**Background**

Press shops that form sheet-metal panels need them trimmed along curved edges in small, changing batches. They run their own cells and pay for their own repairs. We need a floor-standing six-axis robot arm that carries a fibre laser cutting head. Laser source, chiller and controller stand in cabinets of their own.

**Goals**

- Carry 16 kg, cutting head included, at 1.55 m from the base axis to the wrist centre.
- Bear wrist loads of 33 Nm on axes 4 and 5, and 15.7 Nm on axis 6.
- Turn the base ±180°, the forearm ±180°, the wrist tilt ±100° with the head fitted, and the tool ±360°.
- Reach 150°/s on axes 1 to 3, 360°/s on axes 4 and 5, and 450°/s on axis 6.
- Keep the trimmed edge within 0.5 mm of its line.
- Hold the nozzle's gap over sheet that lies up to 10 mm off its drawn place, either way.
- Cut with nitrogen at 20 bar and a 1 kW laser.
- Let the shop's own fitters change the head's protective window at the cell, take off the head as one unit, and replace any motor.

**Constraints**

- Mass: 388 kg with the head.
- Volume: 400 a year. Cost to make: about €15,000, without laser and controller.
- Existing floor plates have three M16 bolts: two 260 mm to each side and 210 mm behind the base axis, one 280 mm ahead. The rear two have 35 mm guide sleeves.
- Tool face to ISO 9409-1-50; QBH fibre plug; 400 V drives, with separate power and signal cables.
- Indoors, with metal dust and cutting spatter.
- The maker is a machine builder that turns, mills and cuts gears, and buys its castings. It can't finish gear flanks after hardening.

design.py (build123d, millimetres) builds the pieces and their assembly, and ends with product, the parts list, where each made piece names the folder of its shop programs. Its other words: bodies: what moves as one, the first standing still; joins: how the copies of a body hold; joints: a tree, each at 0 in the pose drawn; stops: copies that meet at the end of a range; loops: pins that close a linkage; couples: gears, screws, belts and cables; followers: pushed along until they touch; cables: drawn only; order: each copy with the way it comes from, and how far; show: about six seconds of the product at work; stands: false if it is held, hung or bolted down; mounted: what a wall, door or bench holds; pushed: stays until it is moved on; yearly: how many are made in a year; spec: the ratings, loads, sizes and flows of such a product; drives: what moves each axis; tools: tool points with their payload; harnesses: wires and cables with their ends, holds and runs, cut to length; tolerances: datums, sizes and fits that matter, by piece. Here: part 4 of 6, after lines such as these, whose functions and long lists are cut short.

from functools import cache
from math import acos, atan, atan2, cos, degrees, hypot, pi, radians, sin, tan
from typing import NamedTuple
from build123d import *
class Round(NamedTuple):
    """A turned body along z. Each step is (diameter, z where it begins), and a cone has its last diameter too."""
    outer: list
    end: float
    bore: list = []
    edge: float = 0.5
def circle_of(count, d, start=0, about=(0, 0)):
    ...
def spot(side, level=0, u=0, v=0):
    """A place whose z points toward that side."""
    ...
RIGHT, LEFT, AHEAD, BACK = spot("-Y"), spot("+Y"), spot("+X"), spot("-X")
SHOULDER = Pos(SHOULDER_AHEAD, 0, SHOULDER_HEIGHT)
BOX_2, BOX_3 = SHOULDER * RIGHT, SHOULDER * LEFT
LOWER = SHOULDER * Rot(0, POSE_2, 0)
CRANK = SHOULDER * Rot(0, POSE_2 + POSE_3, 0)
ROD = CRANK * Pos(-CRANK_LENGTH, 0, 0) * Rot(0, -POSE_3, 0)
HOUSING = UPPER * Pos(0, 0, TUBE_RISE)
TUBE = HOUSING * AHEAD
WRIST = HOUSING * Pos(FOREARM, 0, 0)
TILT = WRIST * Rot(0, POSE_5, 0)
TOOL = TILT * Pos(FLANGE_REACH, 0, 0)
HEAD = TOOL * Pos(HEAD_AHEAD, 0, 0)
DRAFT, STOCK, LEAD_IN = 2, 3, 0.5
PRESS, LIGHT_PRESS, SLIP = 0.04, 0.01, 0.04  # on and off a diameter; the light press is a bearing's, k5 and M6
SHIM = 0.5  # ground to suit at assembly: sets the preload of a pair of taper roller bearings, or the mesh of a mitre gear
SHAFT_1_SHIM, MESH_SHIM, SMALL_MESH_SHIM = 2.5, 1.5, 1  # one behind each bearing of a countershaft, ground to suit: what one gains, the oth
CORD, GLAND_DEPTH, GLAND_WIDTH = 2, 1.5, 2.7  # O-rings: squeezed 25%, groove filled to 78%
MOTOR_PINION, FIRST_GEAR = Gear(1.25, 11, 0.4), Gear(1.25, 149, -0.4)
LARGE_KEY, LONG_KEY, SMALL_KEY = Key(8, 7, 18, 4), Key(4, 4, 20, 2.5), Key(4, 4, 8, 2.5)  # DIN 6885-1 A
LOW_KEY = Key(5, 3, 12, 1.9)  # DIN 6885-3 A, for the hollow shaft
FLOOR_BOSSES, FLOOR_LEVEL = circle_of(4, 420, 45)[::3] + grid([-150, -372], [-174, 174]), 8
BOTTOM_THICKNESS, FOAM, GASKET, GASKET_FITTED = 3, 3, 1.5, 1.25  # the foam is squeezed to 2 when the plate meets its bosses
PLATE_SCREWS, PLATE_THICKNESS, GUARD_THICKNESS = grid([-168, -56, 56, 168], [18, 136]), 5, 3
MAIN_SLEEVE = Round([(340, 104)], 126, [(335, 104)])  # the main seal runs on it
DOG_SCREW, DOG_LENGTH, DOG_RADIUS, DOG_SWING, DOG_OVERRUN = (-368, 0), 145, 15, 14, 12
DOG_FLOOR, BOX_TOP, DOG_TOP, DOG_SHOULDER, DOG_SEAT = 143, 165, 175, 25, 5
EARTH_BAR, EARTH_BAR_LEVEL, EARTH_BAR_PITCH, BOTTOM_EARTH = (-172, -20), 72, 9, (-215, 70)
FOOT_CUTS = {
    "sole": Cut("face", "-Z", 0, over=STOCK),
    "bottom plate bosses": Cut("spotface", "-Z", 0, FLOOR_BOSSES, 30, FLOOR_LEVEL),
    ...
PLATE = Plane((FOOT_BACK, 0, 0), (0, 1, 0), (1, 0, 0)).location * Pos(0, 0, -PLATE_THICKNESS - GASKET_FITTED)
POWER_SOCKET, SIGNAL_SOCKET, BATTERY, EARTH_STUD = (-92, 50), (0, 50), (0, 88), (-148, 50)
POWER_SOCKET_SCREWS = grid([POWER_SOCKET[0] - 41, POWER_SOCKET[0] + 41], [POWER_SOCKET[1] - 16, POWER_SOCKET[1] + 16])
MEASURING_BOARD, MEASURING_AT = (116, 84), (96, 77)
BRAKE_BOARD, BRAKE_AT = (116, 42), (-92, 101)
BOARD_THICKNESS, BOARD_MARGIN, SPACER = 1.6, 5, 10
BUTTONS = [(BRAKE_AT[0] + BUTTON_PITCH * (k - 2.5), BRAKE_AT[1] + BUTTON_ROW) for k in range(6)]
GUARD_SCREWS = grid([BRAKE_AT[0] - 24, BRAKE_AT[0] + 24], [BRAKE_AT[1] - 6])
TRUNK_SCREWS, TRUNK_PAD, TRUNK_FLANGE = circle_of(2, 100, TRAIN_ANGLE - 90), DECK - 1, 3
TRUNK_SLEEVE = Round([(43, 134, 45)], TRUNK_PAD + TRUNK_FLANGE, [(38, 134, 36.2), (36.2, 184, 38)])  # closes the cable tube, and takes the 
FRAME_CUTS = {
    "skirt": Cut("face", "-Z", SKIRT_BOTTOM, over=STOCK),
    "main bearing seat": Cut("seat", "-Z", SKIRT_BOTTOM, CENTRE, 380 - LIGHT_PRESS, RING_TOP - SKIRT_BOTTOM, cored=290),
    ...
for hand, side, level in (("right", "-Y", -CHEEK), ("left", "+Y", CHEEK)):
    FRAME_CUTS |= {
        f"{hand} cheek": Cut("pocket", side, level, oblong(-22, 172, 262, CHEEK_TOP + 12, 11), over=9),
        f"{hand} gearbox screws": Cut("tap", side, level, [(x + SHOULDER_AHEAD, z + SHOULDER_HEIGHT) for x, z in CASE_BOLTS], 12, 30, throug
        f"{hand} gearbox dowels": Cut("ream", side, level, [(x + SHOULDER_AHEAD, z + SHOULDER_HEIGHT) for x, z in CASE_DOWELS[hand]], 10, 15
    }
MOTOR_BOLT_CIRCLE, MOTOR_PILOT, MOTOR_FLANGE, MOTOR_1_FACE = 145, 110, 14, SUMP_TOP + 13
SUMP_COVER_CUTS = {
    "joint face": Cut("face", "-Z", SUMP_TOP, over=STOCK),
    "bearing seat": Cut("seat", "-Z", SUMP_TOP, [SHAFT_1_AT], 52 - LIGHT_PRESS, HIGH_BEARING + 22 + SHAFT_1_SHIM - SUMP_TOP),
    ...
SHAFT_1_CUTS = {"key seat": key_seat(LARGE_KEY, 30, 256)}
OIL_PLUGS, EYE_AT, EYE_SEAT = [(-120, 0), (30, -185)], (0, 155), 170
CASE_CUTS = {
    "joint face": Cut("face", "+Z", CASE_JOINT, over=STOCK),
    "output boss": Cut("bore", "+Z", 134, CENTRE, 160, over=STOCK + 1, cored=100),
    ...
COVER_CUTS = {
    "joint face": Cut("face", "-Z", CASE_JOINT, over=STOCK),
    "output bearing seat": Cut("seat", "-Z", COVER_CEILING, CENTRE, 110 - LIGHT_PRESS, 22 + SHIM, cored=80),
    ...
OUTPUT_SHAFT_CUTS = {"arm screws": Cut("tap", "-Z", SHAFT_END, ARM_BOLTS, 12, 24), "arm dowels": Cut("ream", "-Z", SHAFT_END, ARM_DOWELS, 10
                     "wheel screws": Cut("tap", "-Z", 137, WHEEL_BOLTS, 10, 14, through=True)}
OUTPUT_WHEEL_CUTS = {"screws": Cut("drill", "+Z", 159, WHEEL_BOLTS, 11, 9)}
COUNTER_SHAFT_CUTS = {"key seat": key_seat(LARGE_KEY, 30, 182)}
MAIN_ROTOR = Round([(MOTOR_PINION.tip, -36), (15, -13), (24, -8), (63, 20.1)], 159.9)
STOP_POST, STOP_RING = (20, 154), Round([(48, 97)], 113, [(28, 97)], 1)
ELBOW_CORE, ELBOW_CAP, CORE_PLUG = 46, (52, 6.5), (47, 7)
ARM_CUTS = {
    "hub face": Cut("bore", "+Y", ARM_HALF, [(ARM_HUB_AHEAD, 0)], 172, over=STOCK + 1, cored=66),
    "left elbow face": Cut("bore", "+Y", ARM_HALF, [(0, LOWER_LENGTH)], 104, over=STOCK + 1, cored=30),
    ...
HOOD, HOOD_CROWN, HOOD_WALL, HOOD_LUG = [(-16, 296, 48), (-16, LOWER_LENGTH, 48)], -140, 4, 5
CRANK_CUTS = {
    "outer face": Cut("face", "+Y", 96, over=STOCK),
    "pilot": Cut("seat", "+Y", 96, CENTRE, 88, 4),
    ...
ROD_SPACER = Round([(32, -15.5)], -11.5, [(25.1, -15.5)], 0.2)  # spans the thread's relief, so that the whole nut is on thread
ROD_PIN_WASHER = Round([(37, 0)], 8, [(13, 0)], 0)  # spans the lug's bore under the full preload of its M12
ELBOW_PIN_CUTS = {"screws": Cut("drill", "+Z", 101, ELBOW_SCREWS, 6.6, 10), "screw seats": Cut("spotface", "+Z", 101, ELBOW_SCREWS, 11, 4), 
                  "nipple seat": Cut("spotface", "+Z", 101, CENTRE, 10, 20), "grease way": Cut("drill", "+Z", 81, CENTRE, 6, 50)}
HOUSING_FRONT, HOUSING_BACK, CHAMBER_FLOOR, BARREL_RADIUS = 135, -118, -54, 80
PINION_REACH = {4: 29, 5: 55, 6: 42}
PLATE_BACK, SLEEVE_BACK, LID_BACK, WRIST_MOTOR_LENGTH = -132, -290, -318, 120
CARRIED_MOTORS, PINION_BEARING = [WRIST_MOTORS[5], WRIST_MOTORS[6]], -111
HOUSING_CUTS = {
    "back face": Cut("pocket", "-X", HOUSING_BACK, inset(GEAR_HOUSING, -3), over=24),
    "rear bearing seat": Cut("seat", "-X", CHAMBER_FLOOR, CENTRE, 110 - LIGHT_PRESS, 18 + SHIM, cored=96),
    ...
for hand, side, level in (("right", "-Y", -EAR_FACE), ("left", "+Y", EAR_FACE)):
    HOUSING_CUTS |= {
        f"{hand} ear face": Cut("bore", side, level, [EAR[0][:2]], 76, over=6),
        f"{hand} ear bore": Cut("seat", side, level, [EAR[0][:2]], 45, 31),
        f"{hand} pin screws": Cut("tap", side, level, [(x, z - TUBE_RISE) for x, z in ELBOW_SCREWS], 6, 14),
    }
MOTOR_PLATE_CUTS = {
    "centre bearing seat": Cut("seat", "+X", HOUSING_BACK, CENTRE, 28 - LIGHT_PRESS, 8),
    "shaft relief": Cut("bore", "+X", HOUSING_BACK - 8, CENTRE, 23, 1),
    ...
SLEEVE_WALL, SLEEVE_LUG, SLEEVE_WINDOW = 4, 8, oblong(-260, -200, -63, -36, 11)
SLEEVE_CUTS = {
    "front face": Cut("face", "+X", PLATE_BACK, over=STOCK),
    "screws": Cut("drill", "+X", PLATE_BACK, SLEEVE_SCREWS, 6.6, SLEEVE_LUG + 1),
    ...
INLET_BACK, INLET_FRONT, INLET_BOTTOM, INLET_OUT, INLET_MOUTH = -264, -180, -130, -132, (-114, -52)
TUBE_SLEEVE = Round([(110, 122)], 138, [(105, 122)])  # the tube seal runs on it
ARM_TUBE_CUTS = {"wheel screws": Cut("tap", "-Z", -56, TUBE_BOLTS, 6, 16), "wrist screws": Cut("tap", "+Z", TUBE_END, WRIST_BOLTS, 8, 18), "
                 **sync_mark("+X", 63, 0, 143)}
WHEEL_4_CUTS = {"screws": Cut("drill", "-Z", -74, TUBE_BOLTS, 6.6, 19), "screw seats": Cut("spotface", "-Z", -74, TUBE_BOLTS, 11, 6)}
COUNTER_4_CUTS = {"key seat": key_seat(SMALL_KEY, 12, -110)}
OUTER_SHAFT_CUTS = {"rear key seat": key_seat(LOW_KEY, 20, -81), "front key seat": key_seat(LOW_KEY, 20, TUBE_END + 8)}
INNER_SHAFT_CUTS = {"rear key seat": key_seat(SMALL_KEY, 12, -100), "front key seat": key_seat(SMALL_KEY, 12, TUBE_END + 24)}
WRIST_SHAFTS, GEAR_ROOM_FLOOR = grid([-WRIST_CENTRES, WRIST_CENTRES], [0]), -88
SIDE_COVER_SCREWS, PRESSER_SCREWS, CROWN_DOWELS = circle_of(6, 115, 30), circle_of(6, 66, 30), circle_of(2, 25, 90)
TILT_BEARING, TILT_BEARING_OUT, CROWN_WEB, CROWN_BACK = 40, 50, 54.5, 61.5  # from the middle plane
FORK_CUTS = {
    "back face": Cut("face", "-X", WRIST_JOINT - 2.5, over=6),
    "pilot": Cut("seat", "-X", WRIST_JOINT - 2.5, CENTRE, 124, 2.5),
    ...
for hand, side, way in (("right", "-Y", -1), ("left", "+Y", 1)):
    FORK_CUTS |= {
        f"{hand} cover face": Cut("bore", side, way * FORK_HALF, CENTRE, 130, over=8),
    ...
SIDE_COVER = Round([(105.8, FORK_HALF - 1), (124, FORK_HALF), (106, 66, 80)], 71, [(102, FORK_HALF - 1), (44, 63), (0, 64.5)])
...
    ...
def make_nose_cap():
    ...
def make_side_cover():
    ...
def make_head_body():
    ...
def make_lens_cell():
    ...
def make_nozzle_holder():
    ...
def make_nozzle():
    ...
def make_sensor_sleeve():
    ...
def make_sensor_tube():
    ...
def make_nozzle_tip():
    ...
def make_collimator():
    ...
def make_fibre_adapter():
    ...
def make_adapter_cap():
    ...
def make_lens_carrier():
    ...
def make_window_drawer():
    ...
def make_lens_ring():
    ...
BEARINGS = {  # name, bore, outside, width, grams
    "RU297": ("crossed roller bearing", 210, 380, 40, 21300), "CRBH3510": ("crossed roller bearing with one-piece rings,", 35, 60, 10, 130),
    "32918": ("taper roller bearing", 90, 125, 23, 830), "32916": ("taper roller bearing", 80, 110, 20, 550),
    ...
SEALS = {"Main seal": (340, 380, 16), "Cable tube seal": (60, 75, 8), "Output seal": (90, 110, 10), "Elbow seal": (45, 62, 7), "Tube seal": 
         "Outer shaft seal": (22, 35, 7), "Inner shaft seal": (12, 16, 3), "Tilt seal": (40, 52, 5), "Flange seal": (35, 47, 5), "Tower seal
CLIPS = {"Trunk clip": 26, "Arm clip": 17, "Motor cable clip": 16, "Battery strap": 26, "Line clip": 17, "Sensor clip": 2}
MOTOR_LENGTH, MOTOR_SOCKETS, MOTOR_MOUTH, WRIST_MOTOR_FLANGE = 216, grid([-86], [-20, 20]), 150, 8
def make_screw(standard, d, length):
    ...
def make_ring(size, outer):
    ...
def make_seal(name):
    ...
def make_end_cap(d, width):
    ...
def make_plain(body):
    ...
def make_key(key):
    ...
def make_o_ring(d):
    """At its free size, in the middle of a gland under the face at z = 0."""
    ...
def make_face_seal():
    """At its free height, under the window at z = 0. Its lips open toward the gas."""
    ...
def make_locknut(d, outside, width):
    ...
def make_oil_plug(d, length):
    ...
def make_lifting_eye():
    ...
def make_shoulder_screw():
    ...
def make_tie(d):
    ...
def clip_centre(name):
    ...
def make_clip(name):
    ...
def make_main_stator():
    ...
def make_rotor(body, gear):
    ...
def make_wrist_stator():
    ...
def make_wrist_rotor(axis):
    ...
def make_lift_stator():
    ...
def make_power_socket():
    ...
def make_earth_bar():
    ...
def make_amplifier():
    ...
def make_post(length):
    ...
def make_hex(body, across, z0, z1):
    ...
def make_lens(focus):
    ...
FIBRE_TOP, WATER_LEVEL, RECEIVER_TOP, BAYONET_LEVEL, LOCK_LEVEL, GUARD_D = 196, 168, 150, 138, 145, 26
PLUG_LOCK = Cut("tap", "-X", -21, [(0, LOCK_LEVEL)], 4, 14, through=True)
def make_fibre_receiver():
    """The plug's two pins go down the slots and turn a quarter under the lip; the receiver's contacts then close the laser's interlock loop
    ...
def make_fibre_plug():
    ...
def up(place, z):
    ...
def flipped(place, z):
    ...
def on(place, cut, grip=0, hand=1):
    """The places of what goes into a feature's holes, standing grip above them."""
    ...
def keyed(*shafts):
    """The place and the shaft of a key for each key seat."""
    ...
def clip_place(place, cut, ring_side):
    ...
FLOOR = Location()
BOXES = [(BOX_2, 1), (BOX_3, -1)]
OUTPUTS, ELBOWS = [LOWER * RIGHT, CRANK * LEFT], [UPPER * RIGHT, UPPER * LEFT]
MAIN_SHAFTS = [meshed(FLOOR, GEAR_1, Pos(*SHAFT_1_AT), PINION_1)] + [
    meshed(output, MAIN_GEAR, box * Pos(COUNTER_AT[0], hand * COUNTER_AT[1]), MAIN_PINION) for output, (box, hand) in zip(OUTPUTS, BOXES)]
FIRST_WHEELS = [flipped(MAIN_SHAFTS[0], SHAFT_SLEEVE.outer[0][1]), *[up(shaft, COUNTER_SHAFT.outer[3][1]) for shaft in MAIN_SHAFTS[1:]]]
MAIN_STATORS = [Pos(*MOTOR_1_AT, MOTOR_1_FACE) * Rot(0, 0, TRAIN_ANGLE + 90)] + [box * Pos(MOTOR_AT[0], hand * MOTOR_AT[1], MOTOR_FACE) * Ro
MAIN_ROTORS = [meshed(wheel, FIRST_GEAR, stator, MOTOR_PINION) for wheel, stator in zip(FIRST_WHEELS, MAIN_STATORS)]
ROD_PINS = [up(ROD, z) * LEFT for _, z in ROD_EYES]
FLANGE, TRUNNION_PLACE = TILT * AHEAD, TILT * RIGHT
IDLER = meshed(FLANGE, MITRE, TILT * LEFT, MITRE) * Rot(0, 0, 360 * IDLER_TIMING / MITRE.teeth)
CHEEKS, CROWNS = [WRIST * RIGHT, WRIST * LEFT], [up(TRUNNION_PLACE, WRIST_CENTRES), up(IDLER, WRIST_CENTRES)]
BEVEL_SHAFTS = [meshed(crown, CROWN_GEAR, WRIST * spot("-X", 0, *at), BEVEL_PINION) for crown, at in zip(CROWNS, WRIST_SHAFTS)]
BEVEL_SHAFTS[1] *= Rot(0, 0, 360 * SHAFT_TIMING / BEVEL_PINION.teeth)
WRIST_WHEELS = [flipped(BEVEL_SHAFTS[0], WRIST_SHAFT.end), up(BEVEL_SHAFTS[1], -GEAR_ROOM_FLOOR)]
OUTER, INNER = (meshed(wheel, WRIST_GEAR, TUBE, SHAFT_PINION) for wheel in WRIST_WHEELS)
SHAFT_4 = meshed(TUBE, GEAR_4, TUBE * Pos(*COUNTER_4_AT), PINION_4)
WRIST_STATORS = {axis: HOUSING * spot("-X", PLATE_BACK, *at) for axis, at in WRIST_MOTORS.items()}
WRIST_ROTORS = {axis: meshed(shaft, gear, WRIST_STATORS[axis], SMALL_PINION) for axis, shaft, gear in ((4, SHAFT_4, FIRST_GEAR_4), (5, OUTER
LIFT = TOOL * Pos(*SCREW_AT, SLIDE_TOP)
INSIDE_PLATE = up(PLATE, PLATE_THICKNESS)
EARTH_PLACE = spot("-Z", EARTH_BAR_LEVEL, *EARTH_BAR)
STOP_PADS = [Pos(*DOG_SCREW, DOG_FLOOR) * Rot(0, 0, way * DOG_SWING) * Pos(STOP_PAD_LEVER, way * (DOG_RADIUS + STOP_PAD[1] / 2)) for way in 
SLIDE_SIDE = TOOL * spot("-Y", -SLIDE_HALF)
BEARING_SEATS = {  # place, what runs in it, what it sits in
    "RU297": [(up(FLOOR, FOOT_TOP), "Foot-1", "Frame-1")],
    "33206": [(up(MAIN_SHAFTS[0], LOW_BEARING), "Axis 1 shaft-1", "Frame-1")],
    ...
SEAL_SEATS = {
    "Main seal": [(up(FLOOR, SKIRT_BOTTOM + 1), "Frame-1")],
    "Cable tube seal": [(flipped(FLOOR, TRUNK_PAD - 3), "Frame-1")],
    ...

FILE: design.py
CLIP_PLACES = {
    "Trunk clip": [clip_place(FLOOR, FOOT_CUTS["clip screw"], "-Y")],
    "Battery strap": [INSIDE_PLATE * Pos(*BATTERY_SCREW) * Rot(0, 0, -90)],
    "Motor cable clip": [clip_place(FLOOR, SUMP_COVER_CUTS["clip screw"], "+X")],
    "Arm clip": [clip_place(FLOOR, FRAME_CUTS["loop clip screw"], "+Y"), clip_place(LOWER, ARM_CUTS["clip screw 1"], "-X"),
                 clip_place(LOWER, ARM_CUTS["clip screw 2"], "-X"), clip_place(HOUSING, HOUSING_CUTS["clip screw"], "-Z"), clip_place(FLOOR, FRAME_CUTS["side clip screw"], "+X")],
    "Line clip": [up(clip_place(HOUSING, HOUSING_CUTS["post"], "-Z"), ELBOW_POST), up(clip_place(TOOL, SLIDE_CUTS["post"], "-Y"), HEAD_POST)],
    "Sensor clip": [clip_place(TOOL, SLIDE_CUTS["clip screw"], "+X")],
}
BATTERY_PLACE = CLIP_PLACES["Battery strap"][0] * clip_centre("Battery strap") * LEFT
SENSOR_PLACE = on(HEAD, NOZZLE_HOLDER_CUTS["sensor socket"])[0]
BUSH_PLACE = HOUSING * spot("+X", INLET_FRONT, *INLET_MOUTH)
TRUNK_BUSHES = [up(FLOOR, TRUNK_SLEEVE.end), flipped(FLOOR, TRUNK_SLEEVE.outer[0][1])]
GUARD = [Vector(at) for at in ((-203, -110, 269), (-197, -106, 276), (-172, -91, 302), (-164, -86, 309), (-120, -58, 337), (-55, -20, 340), (-7, 0, 272), (0, 0, FIBRE_TOP + 7), (0, 0, FIBRE_TOP))]  # the fibre's bend guard, over the head
GUARD_TIES = [HEAD * Plane((a + b) / 2, z_dir=b - a).location for a, b in (GUARD[:2], GUARD[2:4], GUARD[-2:])]
LINE_TIES = [Plane(at, z_dir=way).location for at, way in (((244, -150, 1322), (0.8, -0.1, -0.6)), ((660, -200, 1192), (1, 0, 0.25)))]
SHIMS = {  # bore, outside, thickness, and each copy's place and housing
    "Low shaft shim": (54, 62, SHAFT_1_SHIM, [(up(p, -SHAFT_1_SHIM), host) for p, _, host in BEARING_SEATS["33206"]]),
    "High shaft shim": (44, 52, SHAFT_1_SHIM, [(up(p, BEARINGS["33205"][3]), host) for p, _, host in BEARING_SEATS["33205"]]),
    "Counter shim": (40, 47, MESH_SHIM, [(up(p, -MESH_SHIM), host) for p, _, host in BEARING_SEATS["30204"]]),
    "Axis 4 shim": (22, 28, SMALL_MESH_SHIM, [(up(p, z), host) for (p, _, host), z in zip(BEARING_SEATS["6001"], (BEARINGS["6001"][3], -SMALL_MESH_SHIM))]),
    "Output shim": (100, 110, SHIM, [(up(p, -SHIM), host) for p, _, host in BEARING_SEATS["32916"]]),
    "Elbow shim": (52, 62, SHIM, [(up(p, -SHIM), host) for p, _, host in BEARING_SEATS["32007"]]),
    "Mitre shim": (15.2, 22, SHIM, [(up(IDLER, MITRE_GEAR.end), "Idler shaft-1"), (up(FLANGE, MITRE_GEAR.end), "Tool flange-1")]),
}
O_RINGS = {  # inner diameter, and each copy's place and housing
    "Main motor seal": (MOTOR_PILOT, list(zip(MAIN_STATORS, ("Sump cover-1", "Right gear cover-1", "Left gear cover-1")))),
    "Wrist motor seal": (50, [(p, "Motor plate-1") for p in WRIST_STATORS.values()]),
    "Gas way seal": (8, [(*on(HEAD, LENS_CELL_CUTS["gas way seal"]), "Lens cell-1"), (*on(HEAD, NOZZLE_HOLDER_CUTS["gas way seal"]), "Nozzle holder-1")]),
}
# Cap screws are of grade 12.9. Screws and locknuts are set with thread locker, which also seals the holes that open into oil; earth screws go in dry, on bare metal.
CAP, BUTTON, GRUB = "ISO4762", "ISO7380", "ISO4026"
SCREWS = {  # standard, thread, length, places
    "Foot bearing screw": (CAP, 12, 80, on(FLOOR, FOOT_CUTS["bearing screw seats"])),
    "Frame bearing screw": (CAP, 12, 45, on(FLOOR, FRAME_CUTS["bearing screws"], 27)),
    "Bottom plate screw": (BUTTON, 5, 12, on(FLOOR, FOOT_CUTS["bottom plate screws"], BOTTOM_THICKNESS)),
    "Connector plate screw": (CAP, 5, 16, on(FLOOR, FOOT_CUTS["connector plate screws"], PLATE_THICKNESS + GASKET_FITTED)),
    "Socket screw": (CAP, 4, 8, [PLATE * spot("-Z", -4, *at) for at in POWER_SOCKET_SCREWS]),
    "Guard screw": (BUTTON, 4, 8, [PLATE * spot("-Z", -GUARD_THICKNESS, *at) for at in GUARD_SCREWS]),
    "Board screw": (CAP, 3, 6, [INSIDE_PLATE * Pos(*at, SPACER + BOARD_THICKNESS) for at in BOARD_POSTS]),
    "Earth screw": (CAP, 5, 6, [INSIDE_PLATE * Pos(*EARTH_STUD, 0.8), Pos(*BOTTOM_EARTH, FLOOR_LEVEL + 0.8), *on(TOOL, SLIDE_CUTS["earth screw"], 0.8)]),
    "Earth bar screw": (CAP, 5, 20, on(FLOOR, FOOT_CUTS["earth bar screws"], 10)),
    "Clip screw": (BUTTON, 6, 10, [up(p, 1.5) for name, places in CLIP_PLACES.items() if "clip" in name for p in places]),
    "Strap screw": (BUTTON, 5, 8, [up(p, 1.5) for p in CLIP_PLACES["Battery strap"]]),
    "Trunk sleeve screw": (BUTTON, 5, 12, on(FLOOR, FRAME_CUTS["trunk sleeve screws"], TRUNK_FLANGE)),
    "Sump cover screw": (CAP, 8, 25, on(FLOOR, SUMP_COVER_CUTS["screws"])),
    "Main motor screw": (CAP, 8, 25, [p * Pos(*at, MOTOR_FLANGE) for p in MAIN_STATORS for at in circle_of(4, MOTOR_BOLT_CIRCLE, 45)]),
    "Gear cover screw": (CAP, 8, 25, [p for box, hand in BOXES for p in on(box, COVER_CUTS["screws"], 0, hand)]),
    "Gear case screw": (CAP, 12, 40, [p for box, hand in BOXES for p in on(box, CASE_CUTS["foot screws"], 0, hand)]),
    "Output wheel screw": (CAP, 10, 20, [p for output in OUTPUTS for p in on(output, OUTPUT_WHEEL_CUTS["screws"])]),
    "Lower arm screw": (CAP, 12, 45, on(LOWER, ARM_CUTS["root screw seats"])),
    "Crank screw": (CAP, 12, 70, on(CRANK, CRANK_CUTS["screws"])),
    "Rod pin screw": (CAP, 12, 30, on(CRANK, CRANK_CUTS["pin screw"]) + on(HOUSING, HOUSING_CUTS["washer seat"], ROD_PIN_WASHER.end)),
    "Buffer screw": (BUTTON, 8, 30, on(LOWER, ARM_CUTS["buffer screw"], BUFFER_GRIP)),
    "Hood screw": (CAP, 6, 16, on(LOWER, ARM_CUTS["hood screws"], HOOD_LUG)),
    "Elbow pin screw": (CAP, 6, 16, [p for elbow in ELBOWS for p in on(elbow, ELBOW_PIN_CUTS["screws"], -4)]),
    "Ear screw": (BUTTON, 8, 12, on(HOUSING, HOUSING_CUTS["ear screws"])),  # closes a thread for the user's equipment
    "Tube wheel screw": (CAP, 6, 25, on(TUBE, WHEEL_4_CUTS["screws"], -6)),
    "Motor sleeve screw": (CAP, 6, 35, on(HOUSING, HOUSING_CUTS["motor plate screws"], HOUSING_BACK - PLATE_BACK + SLEEVE_LUG)),
    "Wrist motor screw": (CAP, 5, 20, on(HOUSING, MOTOR_PLATE_CUTS["motor screws"], WRIST_MOTOR_FLANGE)),
    "Motor lid screw": (CAP, 5, 20, on(HOUSING, SLEEVE_CUTS["lid screws"], 10)),
    "Cable inlet screw": (CAP, 4, 16, on(HOUSING, SLEEVE_CUTS["inlet screws"], 5)),
    "Wrist screw": (CAP, 8, 50, on(WRIST, FORK_CUTS["screw seats"])),
    "Retainer screw": (BUTTON, 4, 8, on(WRIST, FORK_CUTS["retainer screws"], 2)),
    "Presser screw": (BUTTON, 3, 8, [p for hand in ("right", "left") for p in on(WRIST, FORK_CUTS[f"{hand} presser screws"], 2)]),
    "Grease plug": (GRUB, 8, 8, on(TILT, TILT_CUTS["grease plug"], 1)),

    "Side cover screw": (BUTTON, 4, 12, [p for cheek in CHEEKS for p in on(cheek, SIDE_COVER_CUTS["screws"])]),
    "Trunnion screw": (CAP, 5, 40, on(CROWNS[0], CROWN_WHEEL_CUTS["screws"], -3.5)),
    "Idler screw": (CAP, 5, 20, on(CROWNS[1], CROWN_WHEEL_CUTS["screws"], -3.5)),
    "Nose cap screw": (CAP, 3, 16, on(FLANGE, NOSE_CAP_CUTS["screws"], -3)),
    "Tool screw": (CAP, 6, 16, on(TOOL, TOOL_PLATE_CUTS["screw seats"], -4)),
    "Slide screw": (CAP, 5, 16, on(TOOL, SLIDE_CUTS["plate screws -Y"]) + on(TOOL, SLIDE_CUTS["plate screws +Y"])),
    "Lift motor screw": (CAP, 4, 12, on(TOOL, SLIDE_CUTS["motor screws"], 5)),
    "Slide cover screw": (BUTTON, 3, 8, on(TOOL, SLIDE_CUTS["cover screws"], SHIELD_THICKNESS)),
    "Amplifier screw": (BUTTON, 4, 25, on(TOOL, SLIDE_CUTS["amplifier screws"], AMPLIFIER_HEIGHT)),
    "Carriage screw": (CAP, 5, 60, on(TOOL, CARRIAGE_CUTS["screw seats"], -8)),
    "Head tie screw": (CAP, 6, 90, on(HEAD, NOZZLE_HOLDER_CUTS["screw seats"])),
    "Collimator screw": (CAP, 4, 14, on(HEAD, HEAD_BODY_CUTS["collimator screws"], 6)),
    "Centring screw": (GRUB, 4, 8, [p for name, cut in COLLIMATOR_CUTS.items() if "centring" in name for p in on(HEAD, cut)]),
    "Adapter screw": (BUTTON, 3, 10, on(HEAD, ADAPTER_CAP_CUTS["screws"])),
    "Plug lock screw": (GRUB, 4, 12, on(HEAD, PLUG_LOCK, -1 - SLIP / 2)),
    "Gas plug": (GRUB, 6, 6, on(HEAD, NOZZLE_HOLDER_CUTS["gas plug"], -0.3)),
}
SMALL_DOWELS = [(p, host) for host, places in (
    ("Frame-1", on(FLOOR, FRAME_CUTS["gear cover dowels"])), ("Right gear case-1", on(BOX_2, CASE_CUTS["cover dowels"])),
    ("Left gear case-1", on(BOX_3, CASE_CUTS["cover dowels"], 0, -1)), ("Arm housing-1", on(HOUSING, HOUSING_CUTS["motor plate dowels"])),
    ("Arm tube-1", on(TUBE, ARM_TUBE_CUTS["wrist dowel"])), ("Tool flange-1", on(FLANGE, TOOL_FLANGE_CUTS["dowel"])),
    ("Nozzle holder-1", on(HEAD, NOZZLE_HOLDER_CUTS["dowels"]))) for p in places]
LARGE_DOWELS = [(p, "Frame-1") for hand in ("right", "left") for p in on(FLOOR, FRAME_CUTS[f"{hand} gearbox dowels"])] + [
    (p, f"Output shaft-{k}") for k, output in enumerate(OUTPUTS, 1) for p in on(output, OUTPUT_SHAFT_CUTS["arm dowels"])]
WRIST_DOWELS = [(place * Pos(*at, z), host) for place, z, host in ((TRUNNION_PLACE, 20, "Trunnion-1"), (TRUNNION_PLACE, 41, "Trunnion-1"), (IDLER, 41, "Idler shaft-1")) for at in CROWN_DOWELS]
LARGE_KEYS = keyed((MAIN_SHAFTS[0], SHAFT_1_CUTS, "Axis 1 shaft-1"), *[(p, COUNTER_SHAFT_CUTS, f"Counter shaft-{k}") for k, p in enumerate(MAIN_SHAFTS[1:], 1)])
SMALL_KEYS = keyed((SHAFT_4, COUNTER_4_CUTS, "Axis 4 shaft-1"), (INNER, INNER_SHAFT_CUTS, "Inner shaft-1"), (IDLER, IDLER_SHAFT_CUTS, "Idler shaft-1"), (FLANGE, TOOL_FLANGE_CUTS, "Tool flange-1"))
LOW_KEYS = keyed((OUTER, OUTER_SHAFT_CUTS, "Outer shaft-1"))
LONG_KEYS = keyed(*[(p, WRIST_SHAFT_CUTS, f"Wrist shaft-{k}") for k, p in enumerate(BEVEL_SHAFTS, 1)])


def copies(piece, places):
    return [place * piece for place in places]


def screws(name):
    return copies(make_screw(*SCREWS[name][:3]), SCREWS[name][3])


def rings(size, outer):
    return copies(make_ring(size, outer), [seat[0] for seat in BEARING_SEATS[size]])


def shims(name):
    bore, outside, thickness, seats = SHIMS[name]
    return copies(make_plain(Round([(outside - 0.2, 0)], thickness, [(bore, 0)], 0)), [p for p, _ in seats])


def o_rings(name):
    return copies(make_o_ring(O_RINGS[name][0]), [p for p, _ in O_RINGS[name][1]])


def seals(name):
    return copies(make_seal(name), [seat[0] for seat in SEAL_SEATS[name]])


if __name__ == "__main__":
    assembly = Compound(children=[
        FLOOR * make_foot(),  # Foot-1
        up(FLOOR, FLOOR_LEVEL - BOTTOM_THICKNESS) * make_bottom_plate(),  # Bottom plate-1
        up(FLOOR, FLOOR_LEVEL) * make_bottom_gasket(),  # Bottom gasket-1
        FLOOR * make_plain(MAIN_SLEEVE),  # Main wear sleeve-1
        FLOOR * make_stop_dog(),  # Stop dog-1
        Pos(*DOG_SCREW, DOG_FLOOR - DOG_SEAT) * make_shoulder_screw(),  # Dog screw-1
        *copies(make_stop_pad(), STOP_PADS),  # Stop pad
        EARTH_PLACE * make_earth_bar(),  # Earth bar-1
        FLOOR * make_cable_tube(),  # Cable tube-1
        FLOOR * make_axis_1_wheel(),  # Axis 1 wheel-1
        PLATE * make_connector_plate(),  # Connector plate-1
        INSIDE_PLATE * make_plate_gasket(),  # Plate gasket-1
        up(PLATE, -GUARD_THICKNESS) * make_button_guard(),  # Button guard-1
        INSIDE_PLATE * Pos(*MEASURING_AT, SPACER) * make_measuring_board(),  # Measuring board-1
        INSIDE_PLATE * Pos(*BRAKE_AT, SPACER) * make_brake_board(),  # Brake board-1
        *copies(make_hex(Round([(3, -3), (5, 0)], SPACER, [(3, 3)], 0.3), 5.5, 0, SPACER), [INSIDE_PLATE * Pos(*at) for at in BOARD_POSTS]),  # Board spacer
        *copies(make_plain(Round([(12, -2), (10, 0), (11.5, PLATE_THICKNESS), (4, PLATE_THICKNESS + 1)], PLATE_THICKNESS + 4.5)), [PLATE * Pos(*at) for at in BUTTONS]),  # Button cap
        PLATE * Pos(*POWER_SOCKET) * make_power_socket(),  # Power socket-1
        PLATE * Pos(*SIGNAL_SOCKET) * make_plain(Round([(23, -22), (27, -4), (20, 0)], 12, [(18, -22), (0, -10)])),  # Signal socket-1
        INSIDE_PLATE * Pos(*SIGNAL_SOCKET) * make_hex(Round([(23, 0)], 4, [(20, 0)]), 24, 0, 4),  # Socket nut-1
        BATTERY_PLACE * make_plain(Round([(26, -25)], 25, edge=1)),  # Battery-1
        FLOOR * make_frame(),  # Frame-1
        FLOOR * make_sump_cover(),  # Sump cover-1
        FLOOR * make_trunk_sleeve(),  # Trunk sleeve-1
        *copies(make_plain(Round([(38.6, -16), (44, 0)], 3, [(CLIPS["Trunk clip"], -16)], 1)), TRUNK_BUSHES),  # Trunk bush
        MAIN_SHAFTS[0] * make_axis_1_shaft(),  # Axis 1 shaft-1
        MAIN_SHAFTS[0] * make_shaft_sleeve(),  # Shaft sleeve-1
        BOX_2 * make_right_gear_case(),  # Right gear case-1
        BOX_3 * make_left_gear_case(),  # Left gear case-1
        BOX_2 * make_right_gear_cover(),  # Right gear cover-1
        BOX_3 * make_left_gear_cover(),  # Left gear cover-1
        *copies(make_counter_shaft(), MAIN_SHAFTS[1:]),  # Counter shaft
        *copies(make_first_wheel(), FIRST_WHEELS),  # First wheel
        *copies(make_output_shaft(), OUTPUTS),  # Output shaft
        *copies(make_output_wheel(), OUTPUTS),  # Output wheel
        *copies(make_main_stator(), MAIN_STATORS),  # Main motor
        *copies(make_rotor(MAIN_ROTOR, MOTOR_PINION), MAIN_ROTORS),  # Main rotor
        *copies(make_oil_plug(16, 9), [p for box, hand in BOXES for p in on(box, COVER_CUTS["oil plugs"], 0, hand)] + on(FLOOR, SUMP_COVER_CUTS["grease plug"]) + on(HOUSING, HOUSING_CUTS["oil plug"])),  # Oil plug
        on(FLOOR, SUMP_COVER_CUTS["filler seat"])[0] * make_hex(Round([(16, -9), (12, 0), (20, 13)], 22), 19, 0, 7),  # Breather-1
        *copies(make_oil_plug(10, 6), on(FLOOR, FRAME_CUTS["level plug"]) + on(FLOOR, FRAME_CUTS["drain plug"])),  # Sump plug
        *copies(make_lifting_eye(), [SHOULDER * Pos(0, way * EYE_AT[1], EYE_SEAT) for way in (-1, 1)]),  # Lifting eye
        LOWER * make_lower_arm(),  # Lower arm-1
        LOWER * make_cable_hood(),  # Cable hood-1
        on(LOWER, ARM_CUTS["buffer screw"])[0] * make_buffer(),  # Buffer-1
        on(LOWER, ARM_CUTS["back buffer thread"])[0] * make_plain(Round([(8, -13), (30, 0)], 20)),  # Back buffer-1
        LOWER * spot("+Y", 0, *STOP_POST) * make_plain(STOP_RING),  # Stop ring-1
        CRANK * make_crank(),  # Crank-1
        ROD * make_tie_rod(),  # Tie rod-1
        *copies(make_rod_pin(), ROD_PINS),  # Rod pin
        *copies(make_plain(ROD_SPACER), ROD_PINS),  # Rod spacer
        *copies(make_locknut(25, 38, 7), [up(p, ROD_SPACER.outer[0][1] - 7) for p in ROD_PINS]),  # Rod locknut
        on(HOUSING, HOUSING_CUTS["washer seat"])[0] * make_plain(ROD_PIN_WASHER),  # Rod pin washer-1
        *copies(make_elbow_pin(), ELBOWS),  # Elbow pin
        HOUSING * make_arm_housing(),  # Arm housing-1
        *copies(make_plain(Round([(6 + PRESS, -5.5), (8, 0)], 1.5, [(0, -5.5), (2, -1, 5)], 0.3)), [p for elbow in ELBOWS for p in on(elbow, ELBOW_PIN_CUTS["grease way"])]),  # Grease nipple
        *copies(make_end_cap(*ELBOW_CAP), [up(p, ARM_CUTS["left cap seat"].floor) for p in ELBOWS]),  # Elbow cap
        *copies(make_end_cap(*CORE_PLUG), [flipped(p, -LEAD_IN) for p in on(LOWER, ARM_CUTS["core plug seats"])]),  # Core plug
        HOUSING * make_motor_plate(),  # Motor plate-1
        *copies(make_pinion_carrier(), [TUBE * Pos(*at) for at in CARRIED_MOTORS]),  # Pinion carrier
        HOUSING * make_motor_sleeve(),  # Motor sleeve-1
        HOUSING * make_motor_lid(),  # Motor lid-1
        HOUSING * make_cable_inlet(),  # Cable inlet-1
        BUSH_PLACE * make_plain(Round([(25, -5, 27.2), (26, -3), (30, 0)], 2, [(CLIPS["Arm clip"], -5)], 0.5)),  # Cable bush-1
        WRIST_STATORS[4] * make_wrist_stator(),  # Axis 4 motor-1
        WRIST_STATORS[5] * make_wrist_stator(),  # Axis 5 motor-1
        WRIST_STATORS[6] * make_wrist_stator(),  # Axis 6 motor-1
        WRIST_ROTORS[4] * make_wrist_rotor(4),  # Axis 4 rotor-1
        WRIST_ROTORS[5] * make_wrist_rotor(5),  # Axis 5 rotor-1
        WRIST_ROTORS[6] * make_wrist_rotor(6),  # Axis 6 rotor-1
        TUBE * make_arm_tube(),  # Arm tube-1
        TUBE * make_plain(TUBE_SLEEVE),  # Tube wear sleeve-1
        TUBE * make_axis_4_wheel(),  # Axis 4 wheel-1
        SHAFT_4 * make_axis_4_shaft(),  # Axis 4 shaft-1
        SHAFT_4 * make_axis_4_first_wheel(),  # Axis 4 first wheel-1
        OUTER * make_outer_shaft(),  # Outer shaft-1
        OUTER * make_axis_5_wheel(),  # Axis 5 wheel-1
        OUTER * make_axis_5_pinion(),  # Axis 5 pinion-1
        INNER * make_inner_shaft(),  # Inner shaft-1
        INNER * make_axis_6_wheel(),  # Axis 6 wheel-1
        INNER * make_axis_6_pinion(),  # Axis 6 pinion-1
        WRIST * make_wrist_fork(),  # Wrist fork-1
        up(WRIST * BACK, -GEAR_ROOM_FLOOR) * make_bearing_retainer(),  # Bearing retainer-1
        *copies(make_wrist_shaft(), BEVEL_SHAFTS),  # Wrist shaft
        *copies(make_bearing_spacer(), BEVEL_SHAFTS),  # Bearing spacer
        *copies(make_wrist_wheel(), WRIST_WHEELS),  # Wrist wheel
        *copies(make_crown_wheel(), CROWNS),  # Crown wheel
        *copies(make_mesh_spacer(), [TRUNNION_PLACE, IDLER]),  # Mesh spacer
        *copies(make_presser_ring(), [up(p, TILT_BEARING_OUT) for p in CHEEKS]),  # Presser ring
        *copies(make_side_cover(), CHEEKS),  # Side cover
        *copies(make_oil_plug(10, 6), [up(p, SIDE_COVER.end) for p in CHEEKS]),  # Wrist oil plug
        TILT * make_tilt_housing(),  # Tilt housing-1
        TRUNNION_PLACE * make_trunnion(),  # Trunnion-1
        IDLER * make_idler_shaft(),  # Idler shaft-1
        *copies(make_mitre_gear(), [IDLER, FLANGE]),  # Mitre gear
        FLANGE * make_nose_cap(),  # Nose cap-1
        FLANGE * make_tool_flange(),  # Tool flange-1
        up(FLANGE, 31) * make_locknut(25, 38, 7),  # Flange locknut-1
        TOOL * make_tool_plate(),  # Tool plate-1
        TOOL * make_slide_box(),  # Slide box-1
        up(TOOL * AHEAD, SLIDE_DEPTH) * make_slide_wiper(),  # Slide wiper-1
        up(TOOL * AHEAD, CARRIAGE_FRONT) * make_slide_shield(),  # Slide shield-1
        TOOL * make_carriage(),  # Carriage-1
        *copies(make_plain(Round([(10, SLIDE_BOTTOM)], SLIDE_TOP)), [TOOL * Pos(*at) for at in GUIDE_RODS]),  # Guide rod
        *copies(make_plain(GUIDE_BUSH), [TOOL * Pos(*at, z) for at in GUIDE_RODS for z in (-46, CARRIAGE_TOP - GUIDE_BUSH.end)]),  # Guide bush
        SLIDE_SIDE * make_slide_cover(),  # Slide cover-1
        SLIDE_SIDE * make_amplifier(),  # Sensor amplifier-1
        on(TOOL, SLIDE_CUTS["post"])[0] * make_post(HEAD_POST),  # Head post-1
        on(HOUSING, HOUSING_CUTS["post"])[0] * make_post(ELBOW_POST),  # Elbow post-1
        LIFT * make_lift_stator(),  # Lift motor-1
        LIFT * make_plain(Round([(8, -80), (19, 8.1)], 49.9)),  # Lift spindle-1
        TOOL * Pos(*SCREW_AT, CARRIAGE_TOP) * make_plain(Round([(16, -18), (22, 0)], 4, [(8.1, -18)])),  # Lift nut-1
        HEAD * make_head_body(),  # Head body-1
        HEAD * make_lens_cell(),  # Lens cell-1
        HEAD * make_nozzle_holder(),  # Nozzle holder-1
        HEAD * make_nozzle(),  # Nozzle-1
        HEAD * make_plain(Round([(15, -232, 17), (12, -226)], -219, [(8, -232)], 0.3)),  # Insulator-1
        HEAD * make_nozzle_tip(),  # Nozzle tip-1
        HEAD * make_plain(CONTACT_RING),  # Contact ring-1
        HEAD * make_sensor_sleeve(),  # Sensor sleeve-1
        HEAD * make_sensor_tube(),  # Sensor tube-1
        HEAD * make_collimator(),  # Collimator-1
        HEAD * make_lens_carrier(),  # Lens carrier-1
        *copies(make_plain(Round([(4, -16), (16, 0)], 3.5)), on(HEAD, COLLIMATOR_CUTS["focus lock"], 7 - SLIP / 2) + on(HEAD, DRAWER_CUTS["thumb screw"])),  # Thumb screw
        HEAD * make_fibre_adapter(),  # Fibre adapter-1
        HEAD * make_adapter_cap(),  # Adapter cap-1
        HEAD * make_fibre_receiver(),  # Fibre receiver-1
        HEAD * make_fibre_plug(),  # Fibre plug-1
        flipped(HEAD, COLLIMATING_LEVEL) * make_lens(COLLIMATING_FOCUS),  # Collimating lens-1
        up(HEAD, CUTTING_LEVEL) * make_lens(CUTTING_FOCUS),  # Cutting lens-1
        HEAD * make_window_drawer(),  # Window drawer-1
        HEAD * make_plain(Round([(LENS_D, WINDOW_TOP)], WINDOW_TOP + CUSHION, [(BEAM_WAY, WINDOW_TOP)], 0)),  # Window cushion-1
        HEAD * make_plain(Round([(LENS_D, WINDOW_LEVEL)], WINDOW_TOP, edge=0.3)),  # Window-1
        up(HEAD, WINDOW_LEVEL) * make_face_seal(),  # Window seal-1
        *copies(make_lens_ring(), [flipped(HEAD, COLLIMATING_LEVEL - 4.7), up(HEAD, CUTTING_LEVEL + 4.24)]),  # Lens ring
        HEAD * Pos(*GAS_WAY[0], BODY_TOP) * make_hex(Round([(10, -8), (12, 0), (10, 20)], 24, [(5, -8)]), 13, 0, 7),  # Gas fitting-1
        SENSOR_PLACE * make_hex(Round([(1.5, -19.5), (4.6, -17), (6, -6), (6.3, 0)], 9, edge=0.3), 8, 0, 2),  # Sensor socket-1
        *copies(make_plain(Round([(6, 0)], 16)), [up(p, -8) for p, _ in SMALL_DOWELS]),  # Small dowel
        *copies(make_plain(Round([(10, 0)], 28)), [up(p, -14) for p, _ in LARGE_DOWELS]),  # Large dowel
        *copies(make_plain(Round([(6, 0)], 20)), [p for p, _ in WRIST_DOWELS]),  # Wrist dowel
        *copies(make_tie(GUARD_D), GUARD_TIES),  # Guard tie
        *copies(make_tie(CLIPS["Line clip"]), LINE_TIES),  # Line tie

        *copies(make_key(LARGE_KEY), [p for p, _ in LARGE_KEYS]),  # Large key
        *copies(make_key(SMALL_KEY), [p for p, _ in SMALL_KEYS]),  # Small key
        *copies(make_key(LOW_KEY), [p for p, _ in LOW_KEYS]),  # Low key
        *copies(make_key(LONG_KEY), [p for p, _ in LONG_KEYS]),  # Long key
        *shims("Low shaft shim"),  # Low shaft shim
        *shims("High shaft shim"),  # High shaft shim
        *shims("Counter shim"),  # Counter shim
        *shims("Axis 4 shim"),  # Axis 4 shim
        *shims("Mitre shim"),  # Mitre shim
        *shims("Output shim"),  # Output shim
        *shims("Elbow shim"),  # Elbow shim
        *o_rings("Main motor seal"),  # Main motor seal
        *o_rings("Wrist motor seal"),  # Wrist motor seal
        *o_rings("Gas way seal"),  # Gas way seal
        *copies(make_clip("Trunk clip"), CLIP_PLACES["Trunk clip"]),  # Trunk clip
        *copies(make_clip("Arm clip"), CLIP_PLACES["Arm clip"]),  # Arm clip
        *copies(make_clip("Motor cable clip"), CLIP_PLACES["Motor cable clip"]),  # Motor cable clip
        *copies(make_clip("Line clip"), CLIP_PLACES["Line clip"]),  # Line clip
        *copies(make_clip("Sensor clip"), CLIP_PLACES["Sensor clip"]),  # Sensor clip
        *copies(make_clip("Battery strap"), CLIP_PLACES["Battery strap"]),  # Battery strap
        *seals("Main seal"),  # Main seal
        *seals("Cable tube seal"),  # Cable tube seal
        *seals("Tower seal"),  # Tower seal
        *seals("Output seal"),  # Output seal
        *seals("Elbow seal"),  # Elbow seal
        *seals("Tube seal"),  # Tube seal
        *seals("Outer shaft seal"),  # Outer shaft seal
        *seals("Inner shaft seal"),  # Inner shaft seal
        *seals("Tilt seal"),  # Tilt seal
        *seals("Flange seal"),  # Flange seal
        *rings("RU297", False),  # Bearing RU297 inner ring
        *rings("RU297", True),  # Bearing RU297 outer ring
        *rings("CRBH3510", False),  # Bearing CRBH3510 inner ring
        *rings("CRBH3510", True),  # Bearing CRBH3510 outer ring
        *rings("33206", False),  # Bearing 33206 inner ring
        *rings("33206", True),  # Bearing 33206 outer ring
        *rings("33205", False),  # Bearing 33205 inner ring
        *rings("33205", True),  # Bearing 33205 outer ring
        *rings("32918", False),  # Bearing 32918 inner ring
        *rings("32918", True),  # Bearing 32918 outer ring
        *rings("32916", False),  # Bearing 32916 inner ring
        *rings("32916", True),  # Bearing 32916 outer ring
        *rings("32007", False),  # Bearing 32007 inner ring
        *rings("32007", True),  # Bearing 32007 outer ring
        *rings("30204", False),  # Bearing 30204 inner ring
        *rings("30204", True),  # Bearing 30204 outer ring
        *rings("22205", False),  # Bearing 22205 inner ring
        *rings("22205", True),  # Bearing 22205 outer ring
        *rings("7005", False),  # Bearing 7005 inner ring
        *rings("7005", True),  # Bearing 7005 outer ring
        *rings("61916", False),  # Bearing 61916 inner ring
        *rings("61916", True),  # Bearing 61916 outer ring
        *rings("61906", False),  # Bearing 61906 inner ring
        *rings("61906", True),  # Bearing 61906 outer ring
        *rings("61902", False),  # Bearing 61902 inner ring
        *rings("61902", True),  # Bearing 61902 outer ring
        *rings("6004", False),  # Bearing 6004 inner ring
        *rings("6004", True),  # Bearing 6004 outer ring
        *rings("6002", False),  # Bearing 6002 inner ring
        *rings("6002", True),  # Bearing 6002 outer ring
        *rings("6001", False),  # Bearing 6001 inner ring
        *rings("6001", True),  # Bearing 6001 outer ring
        *screws("Foot bearing screw"),  # Foot bearing screw
        *screws("Frame bearing screw"),  # Frame bearing screw
        *screws("Bottom plate screw"),  # Bottom plate screw
        *screws("Connector plate screw"),  # Connector plate screw
        *screws("Socket screw"),  # Socket screw
        *screws("Guard screw"),  # Guard screw
        *screws("Board screw"),  # Board screw
        *screws("Earth screw"),  # Earth screw
        *screws("Earth bar screw"),  # Earth bar screw
        *screws("Clip screw"),  # Clip screw
        *screws("Strap screw"),  # Strap screw
        *screws("Trunk sleeve screw"),  # Trunk sleeve screw
        *screws("Sump cover screw"),  # Sump cover screw
        *screws("Main motor screw"),  # Main motor screw
        *screws("Gear cover screw"),  # Gear cover screw
        *screws("Gear case screw"),  # Gear case screw
        *screws("Output wheel screw"),  # Output wheel screw
        *screws("Lower arm screw"),  # Lower arm screw
        *screws("Crank screw"),  # Crank screw
        *screws("Rod pin screw"),  # Rod pin screw
        *screws("Buffer screw"),  # Buffer screw
        *screws("Hood screw"),  # Hood screw
        *screws("Elbow pin screw"),  # Elbow pin screw
        *screws("Ear screw"),  # Ear screw
        *screws("Tube wheel screw"),  # Tube wheel screw
        *screws("Motor sleeve screw"),  # Motor sleeve screw
        *screws("Wrist motor screw"),  # Wrist motor screw
        *screws("Motor lid screw"),  # Motor lid screw
        *screws("Cable inlet screw"),  # Cable inlet screw
        *screws("Wrist screw"),  # Wrist screw
        *screws("Retainer screw"),  # Retainer screw
        *screws("Presser screw"),  # Presser screw
        *screws("Grease plug"),  # Grease plug
        *screws("Side cover screw"),  # Side cover screw
        *screws("Trunnion screw"),  # Trunnion screw
        *screws("Idler screw"),  # Idler screw
        *screws("Nose cap screw"),  # Nose cap screw
        *screws("Tool screw"),  # Tool screw
        *screws("Slide screw"),  # Slide screw
        *screws("Lift motor screw"),  # Lift motor screw
        *screws("Slide cover screw"),  # Slide cover screw
        *screws("Amplifier screw"),  # Amplifier screw
        *screws("Carriage screw"),  # Carriage screw
        *screws("Head tie screw"),  # Head tie screw
        *screws("Collimator screw"),  # Collimator screw
        *screws("Centring screw"),  # Centring screw
        *screws("Adapter screw"),  # Adapter screw
        *screws("Plug lock screw"),  # Plug lock screw
        *screws("Gas plug"),  # Gas plug
    ])

# ---------------------------------------------------------------- the product

ORANGE, STEEL, BLACK = "#e8561a paint", "steel", "#24201c paint"
GEAR_STEEL, SHAFT_STEEL, CAST_ALUMINIUM, ALUMINIUM = "case-hardening steel 16MnCr5", "alloy steel 42CrMo4", "aluminium A356", "aluminium 6061-T6"
MADE = [
    ("cast iron", ORANGE, ["Foot", "Sump cover", "Right gear case", "Left gear case", "Right gear cover", "Left gear cover"]),
    ("ductile iron", ORANGE, ["Frame", "Lower arm", "Crank", "Tie rod", "Arm tube", "Wrist fork", "Tilt housing"]),
    (CAST_ALUMINIUM, ORANGE, ["Arm housing", "Motor sleeve", "Motor lid", "Cable hood"]),
    (ALUMINIUM, ORANGE, ["Motor plate", "Side cover"]),
    (SHAFT_STEEL, STEEL, ["Axis 1 wheel", "Output wheel", "Axis 4 wheel"]),
    ("wear steel 450 HB", STEEL, ["Crown wheel"]),
    (GEAR_STEEL, STEEL, ["Axis 1 shaft", "First wheel", "Counter shaft", "Axis 4 shaft", "Axis 4 first wheel",
                         "Axis 5 wheel", "Axis 6 wheel", "Axis 5 pinion", "Axis 6 pinion", "Wrist wheel", "Wrist shaft", "Mitre gear"]),
    (SHAFT_STEEL, STEEL, ["Output shaft", "Rod pin", "Trunnion", "Idler shaft", "Tool flange", "Inner shaft", "Mesh spacer"]),
    (SHAFT_STEEL, ORANGE, ["Elbow pin"]),
    (SHAFT_STEEL, "blackened steel", ["Stop dog", "Nose cap"]),
    ("structural steel S355", STEEL, ["Cable tube", "Outer shaft", "Bearing spacer"]),
    ("steel C45", STEEL, ["Shaft sleeve"]),
    ("steel DC01", "zinc steel", ["Bottom plate", "Button guard"]),
    ("structural steel S355", "zinc steel", ["Bearing retainer", "Presser ring", "Connector plate"]),
    ("FR4", "green plastic", ["Measuring board", "Brake board"]),
    ("PA12", "black plastic", ["Cable inlet"]),
    ("PA6", "black plastic", ["Trunk sleeve"]),
    ("rubber NBR", "black rubber", ["Buffer", "Plate gasket"]),
    ("foam", "black rubber", ["Bottom gasket"]),
    ("felt", "dark grey plastic", ["Slide wiper"]),
    ("stainless steel 304", "stainless steel", ["Slide shield", "Slide cover"]),
    ("TPU", "black rubber", ["Stop pad"]),
    ("PTFE", "white plastic", ["Sensor sleeve"]),
    ("brass C360", "brass", ["Sensor tube"]),
    (ALUMINIUM, "aluminium", ["Tool plate", "Slide box", "Carriage", "Collimator", "Adapter cap", "Pinion carrier"]),
    (ALUMINIUM, "#2e2620 anodised aluminium", ["Head body", "Nozzle holder", "Lens ring", "Lens carrier", "Window drawer"]),
    (ALUMINIUM, "#c8321e anodised aluminium", ["Lens cell"]),
    ("stainless steel 303", "stainless steel", ["Fibre adapter", "Nozzle"]),
    ("copper", "copper", ["Nozzle tip"]),
]


def thread(male, d, pitch, z0, z1):
    return {"male": male, "d": d, "pitch": pitch, "from": [0, 0, z0], "to": [0, 0, z1]}


def bought(name, material, finish, grams, *threads):
    return {"bought": name, "material": material, "finish": finish, "grams": grams} | ({"threads": list(threads)} if threads else {})


TURNED_THREADS = {
    "Rod pin": [thread(True, 25, 1.5, -24, -14)], "Tool flange": [thread(True, 25, 1.5, 23, 35.5)],
    "Nozzle holder": [thread(False, 24, 1, NOZZLE_TOP, -176)], "Nozzle": [thread(True, 24, 1, -180, -187), thread(False, 12, 1, -226, -216)],
    "Nozzle tip": [thread(True, 8, 0.75, -226, -230)], "Lens ring": [thread(True, RING_THREAD, 1, LENS_RING.end, 3)],
    "Lens cell": [thread(False, RING_THREAD, 1, CELL_TOP - 4, -62)], "Collimator": [thread(False, 30, 1, 104, 88)], "Fibre adapter": [thread(False, 22, 1, FIBRE_ADAPTER.end, 116)],
    "Lens carrier": [thread(False, RING_THREAD, 1, CARRIER_BOTTOM, 40), thread(True, 30, 1, LENS_CARRIER.end, 92)],
}
MAIN_MOTOR = "AC servo motor 130 mm, 400 V 2 kW 6 A, 9.5 Nm (30 peak), with 24 V brake, resolver, shaft seal and pinion"
LIFT_MOTOR = "servo motor 40 mm, 24 V 50 W, with brake, encoder and ball screw 8 x 2"
BALL_GUIDE = "preloaded linear ball guide: hardened shaft 10 x 115 with two matched, sealed ball bushings KH1026, 10 x 17 x 26"
PIECES = {name: {"folder": name.lower().replace(" ", "_"), "material": material, "finish": finish} | ({"threads": TURNED_THREADS[name]} if name in TURNED_THREADS else {})
          for material, finish, names in MADE for name in names}
PAINTED_SCREWS = ("Gear cover screw", "Gear case screw", "Main motor screw", "Elbow pin screw", "Ear screw", "Hood screw", "Side cover screw")  # their heads take the arm's top coat
PIECES |= {name: {"bought": f"{standard} M{d}x{length}"} | ({"finish": ORANGE} if name in PAINTED_SCREWS else {}) for name, (standard, d, length, _) in SCREWS.items()}
PIECES |= {f"Bearing {size} {ring}": bought(f"{kind} {size}, {d} x {outside} x {width}", "bearing steel 100Cr6", STEEL, round(grams * share))
           for size, (kind, d, outside, width, grams) in BEARINGS.items() for ring, share in (("inner ring", 0.45), ("outer ring", 0.55))}
PIECES |= {name: bought(f"radial shaft seal DIN 3760 {d} x {outside} x {width} NBR", "rubber NBR", "black rubber", round((outside ** 2 - d ** 2) * width / 700, 1)) for name, (d, outside, width) in SEALS.items()}
PIECES |= {name: bought(f"rubber-lined P-clip DIN 3016, {d} mm", "steel DC01", "black rubber", d) for name, d in CLIPS.items()}
PIECES |= {name: bought(f"shim ring {bore:.0f} x {outside} x {t}, ground to suit", "steel DC01", STEEL, round((outside ** 2 - bore ** 2) * t / 162)) for name, (bore, outside, t, _) in SHIMS.items()}
PIECES |= {name: bought(f"O-ring {d} x {CORD} FKM", "rubber FKM", "black rubber", round(0.018 * (d + CORD), 1)) for name, (d, _) in O_RINGS.items()}
for axis, reach in PINION_REACH.items():
    motor = f"AC servo motor 60 mm, 400 V 400 W 1.5 A, 1.3 Nm (3.9 peak), with 24 V brake, resolver, shaft seal and pinion on a {reach} mm shaft"
    PIECES |= {f"Axis {axis} motor": bought(motor, "aluminium A380", BLACK, 1400), f"Axis {axis} rotor": bought(motor, GEAR_STEEL, STEEL, 400)}
PIECES |= {
    "Main motor": bought(MAIN_MOTOR, "aluminium A380", ORANGE, 7000), "Main rotor": bought(MAIN_MOTOR, GEAR_STEEL, STEEL, 3000),
    "Lift motor": bought(LIFT_MOTOR, "aluminium A380", "stainless steel", 330), "Lift spindle": bought(LIFT_MOTOR, "steel C45", STEEL, 120),
    "Lift nut": bought(LIFT_MOTOR, "steel C45", STEEL, 30, thread(True, 16, 1, 0, -18)),
    "Small dowel": {"bought": "ISO2338 6x16"}, "Wrist dowel": {"bought": "ISO2338 6x20"}, "Large dowel": {"bought": "ISO2338 10x28"},
    "Large key": bought("parallel key DIN 6885 A 8 x 7 x 18", "steel C45", STEEL, 7), "Small key": bought("parallel key DIN 6885 A 4 x 4 x 8", "steel C45", STEEL, 1),
    "Long key": bought("parallel key DIN 6885 A 4 x 4 x 20", "steel C45", STEEL, 2), "Low key": bought("parallel key DIN 6885-3 A 5 x 3 x 12", "steel C45", STEEL, 1),
    "Rod pin washer": bought("heavy washer 13 x 37 x 8, hardened", "steel C45", "blackened steel", 59),
    "Main wear sleeve": bought("seal wear sleeve 335 x 340 x 22, hardened and plunge-ground", "hardened shaft steel", STEEL, 460),
    "Tube wear sleeve": bought("seal wear sleeve 105 x 110 x 16, hardened and plunge-ground", "hardened shaft steel", STEEL, 105),
    "Dog screw": bought(f"shoulder screw ISO 7379 16 x {DOG_SHOULDER}, M12", "alloy steel 42CrMo4", "blackened steel", 90, thread(True, 12, 1.75, 0, -18)),
    "Stop ring": bought("polyurethane buffer ring 28 x 48 x 16, 90 Shore A", "TPU", "black rubber", 23),
    "Back buffer": bought("rubber buffer 30 x 20 with M8 stud", "rubber NBR", "black rubber", 30, thread(True, 8, 1.25, 0, -13)),
    "Trunk bush": bought("split rubber cable bush, 38 mm hole, 26 mm bore", "rubber NBR", "black rubber", 16),
    "Guard tie": bought("cable tie 4.8 x 120", "PA6", "white plastic", 1) | {"flexible": True},
    "Line tie": bought("cable tie 4.8 x 120", "PA6", "black plastic", 1) | {"flexible": True},
    "Thumb screw": bought("knurled thumb screw DIN 653 M4 x 16", "brass C360", "brass", 7, thread(True, 4, 0.7, 0, -16)),
    "Cable bush": bought("split snap-in cable bush, 26 mm hole, 17 mm bore", "PA6", "black plastic", 3),
    "Rod locknut": bought("locknut KM5, M25 x 1.5", "steel C45", STEEL, 28, thread(False, 25, 1.5, 0, 7)),
    "Rod spacer": bought("spacer ring 25 x 32 x 4, hardened and ground", "steel C45", STEEL, 10),
    "Elbow cap": bought("sealing end cap {} x {} NBR".format(*ELBOW_CAP), "rubber NBR", "black rubber", 18),
    "Core plug": bought("sealing end cap {} x {} NBR".format(*CORE_PLUG), "rubber NBR", "black rubber", 16),
    "Grease nipple": bought("funnel grease nipple DIN 3405, 6 mm ribbed drive-in shank", "steel C45", "zinc steel", 2),
    "Breather": bought("filler and breather plug M16 x 1.5, with baffle, filter and seal", "brass C360", "brass", 45, thread(True, 16, 1.5, 0, -9)),
    "Sump plug": bought("screw plug DIN 908 M10 x 1 with seal", "steel C45", ORANGE, 8, thread(True, 10, 1, 0, -6)),
    "Earth bar": bought("earth bar 10 x 10 x 100, eight screw terminals to 6 mm2", "brass C360", "brass", 75),
    "Flange locknut": bought("locknut KM5, M25 x 1.5", "steel C45", STEEL, 28, thread(False, 25, 1.5, 0, 7)),
    "Oil plug": bought("screw plug DIN 908 M16 x 1.5 with seal", "steel C45", ORANGE, 22, thread(True, 16, 1.5, 0, -9)),
    "Wrist oil plug": bought("screw plug DIN 908 M10 x 1 with seal", "steel C45", ORANGE, 8, thread(True, 10, 1, 0, -6)),
    "Lifting eye": bought("lifting eye bolt DIN 580 M16, 500 kg in a sling", "steel C45", ORANGE, 280, thread(True, 16, 2, 0, -27)),
    "Board spacer": bought("hexagon spacer M3 x 10, male and female", "brass C360", "brass", 2, thread(True, 3, 0.5, 0, -3), thread(False, 3, 0.5, SPACER, 3)),
    "Button cap": bought("sealing cap for a push button, 10 mm hole", "silicone", "black rubber", 1),
    "Power socket": bought("heavy-duty panel socket, 32 contacts and earth, 500 V 16 A", "aluminium A380", "grey paint", 160),
    "Signal socket": bought("M23 panel socket, 12 contacts", "brass C360", "nickel", 45, thread(True, 20, 1.5, 0, 12)),
    "Socket nut": bought("panel nut M20 x 1.5", "brass C360", "nickel", 6, thread(False, 20, 1.5, 0, 4)),
    "Battery": bought("primary lithium battery ER26500, 3.6 V 8.5 Ah, with fuse and leads", "PVC", "blue plastic", 55),
    "Guide rod": bought(BALL_GUIDE, "hardened shaft steel", STEEL, 70), "Guide bush": bought(BALL_GUIDE, "bearing steel 100Cr6", STEEL, 15),
    "Sensor amplifier": bought("capacitive height sensor amplifier 24 V, with SMA input and screw-locked M12 plug", "aluminium A380", "#4a3a24 paint", 60),
    **{name: bought(f"hexagon spacer M6 x {length}, male and female", "free-cutting steel 11SMnPb30", "zinc steel", round(1.1 * length), thread(True, 6, 1, 0, -9), thread(False, 6, 1, length, length - 12))
       for name, length in (("Head post", HEAD_POST), ("Elbow post", ELBOW_POST))},
    "Collimating lens": bought(f"fused silica lens, 30 mm, f {COLLIMATING_FOCUS}, coated for 1070 nm", "glass", "clear", 9),
    "Cutting lens": bought(f"fused silica lens, 30 mm, f {CUTTING_FOCUS}, coated for 1070 nm", "glass", "clear", 7),
    "Window": bought(f"fused silica protective window {LENS_D} x {WINDOW_THICKNESS}", "glass", "clear", 8),
    "Window cushion": bought(f"PTFE flat washer {BEAM_WAY} x {LENS_D} x {CUSHION}", "PTFE", "white plastic", 0.4),
    "Window seal": bought("spring-energised PTFE face seal 24.4 x 30 x 3, for inside pressure", "PTFE", "white plastic", 1) | {"flexible": True},
    "Insulator": bought("ceramic nozzle ring with contact face", "ceramic", "#b98a62 plastic", 6, thread(True, 12, 1, -226, -219), thread(False, 8, 0.75, -232, -219)),
    "Contact ring": bought("insulated sensor contact ring with a double-ended spring pin", "PTFE", "white plastic", 2),
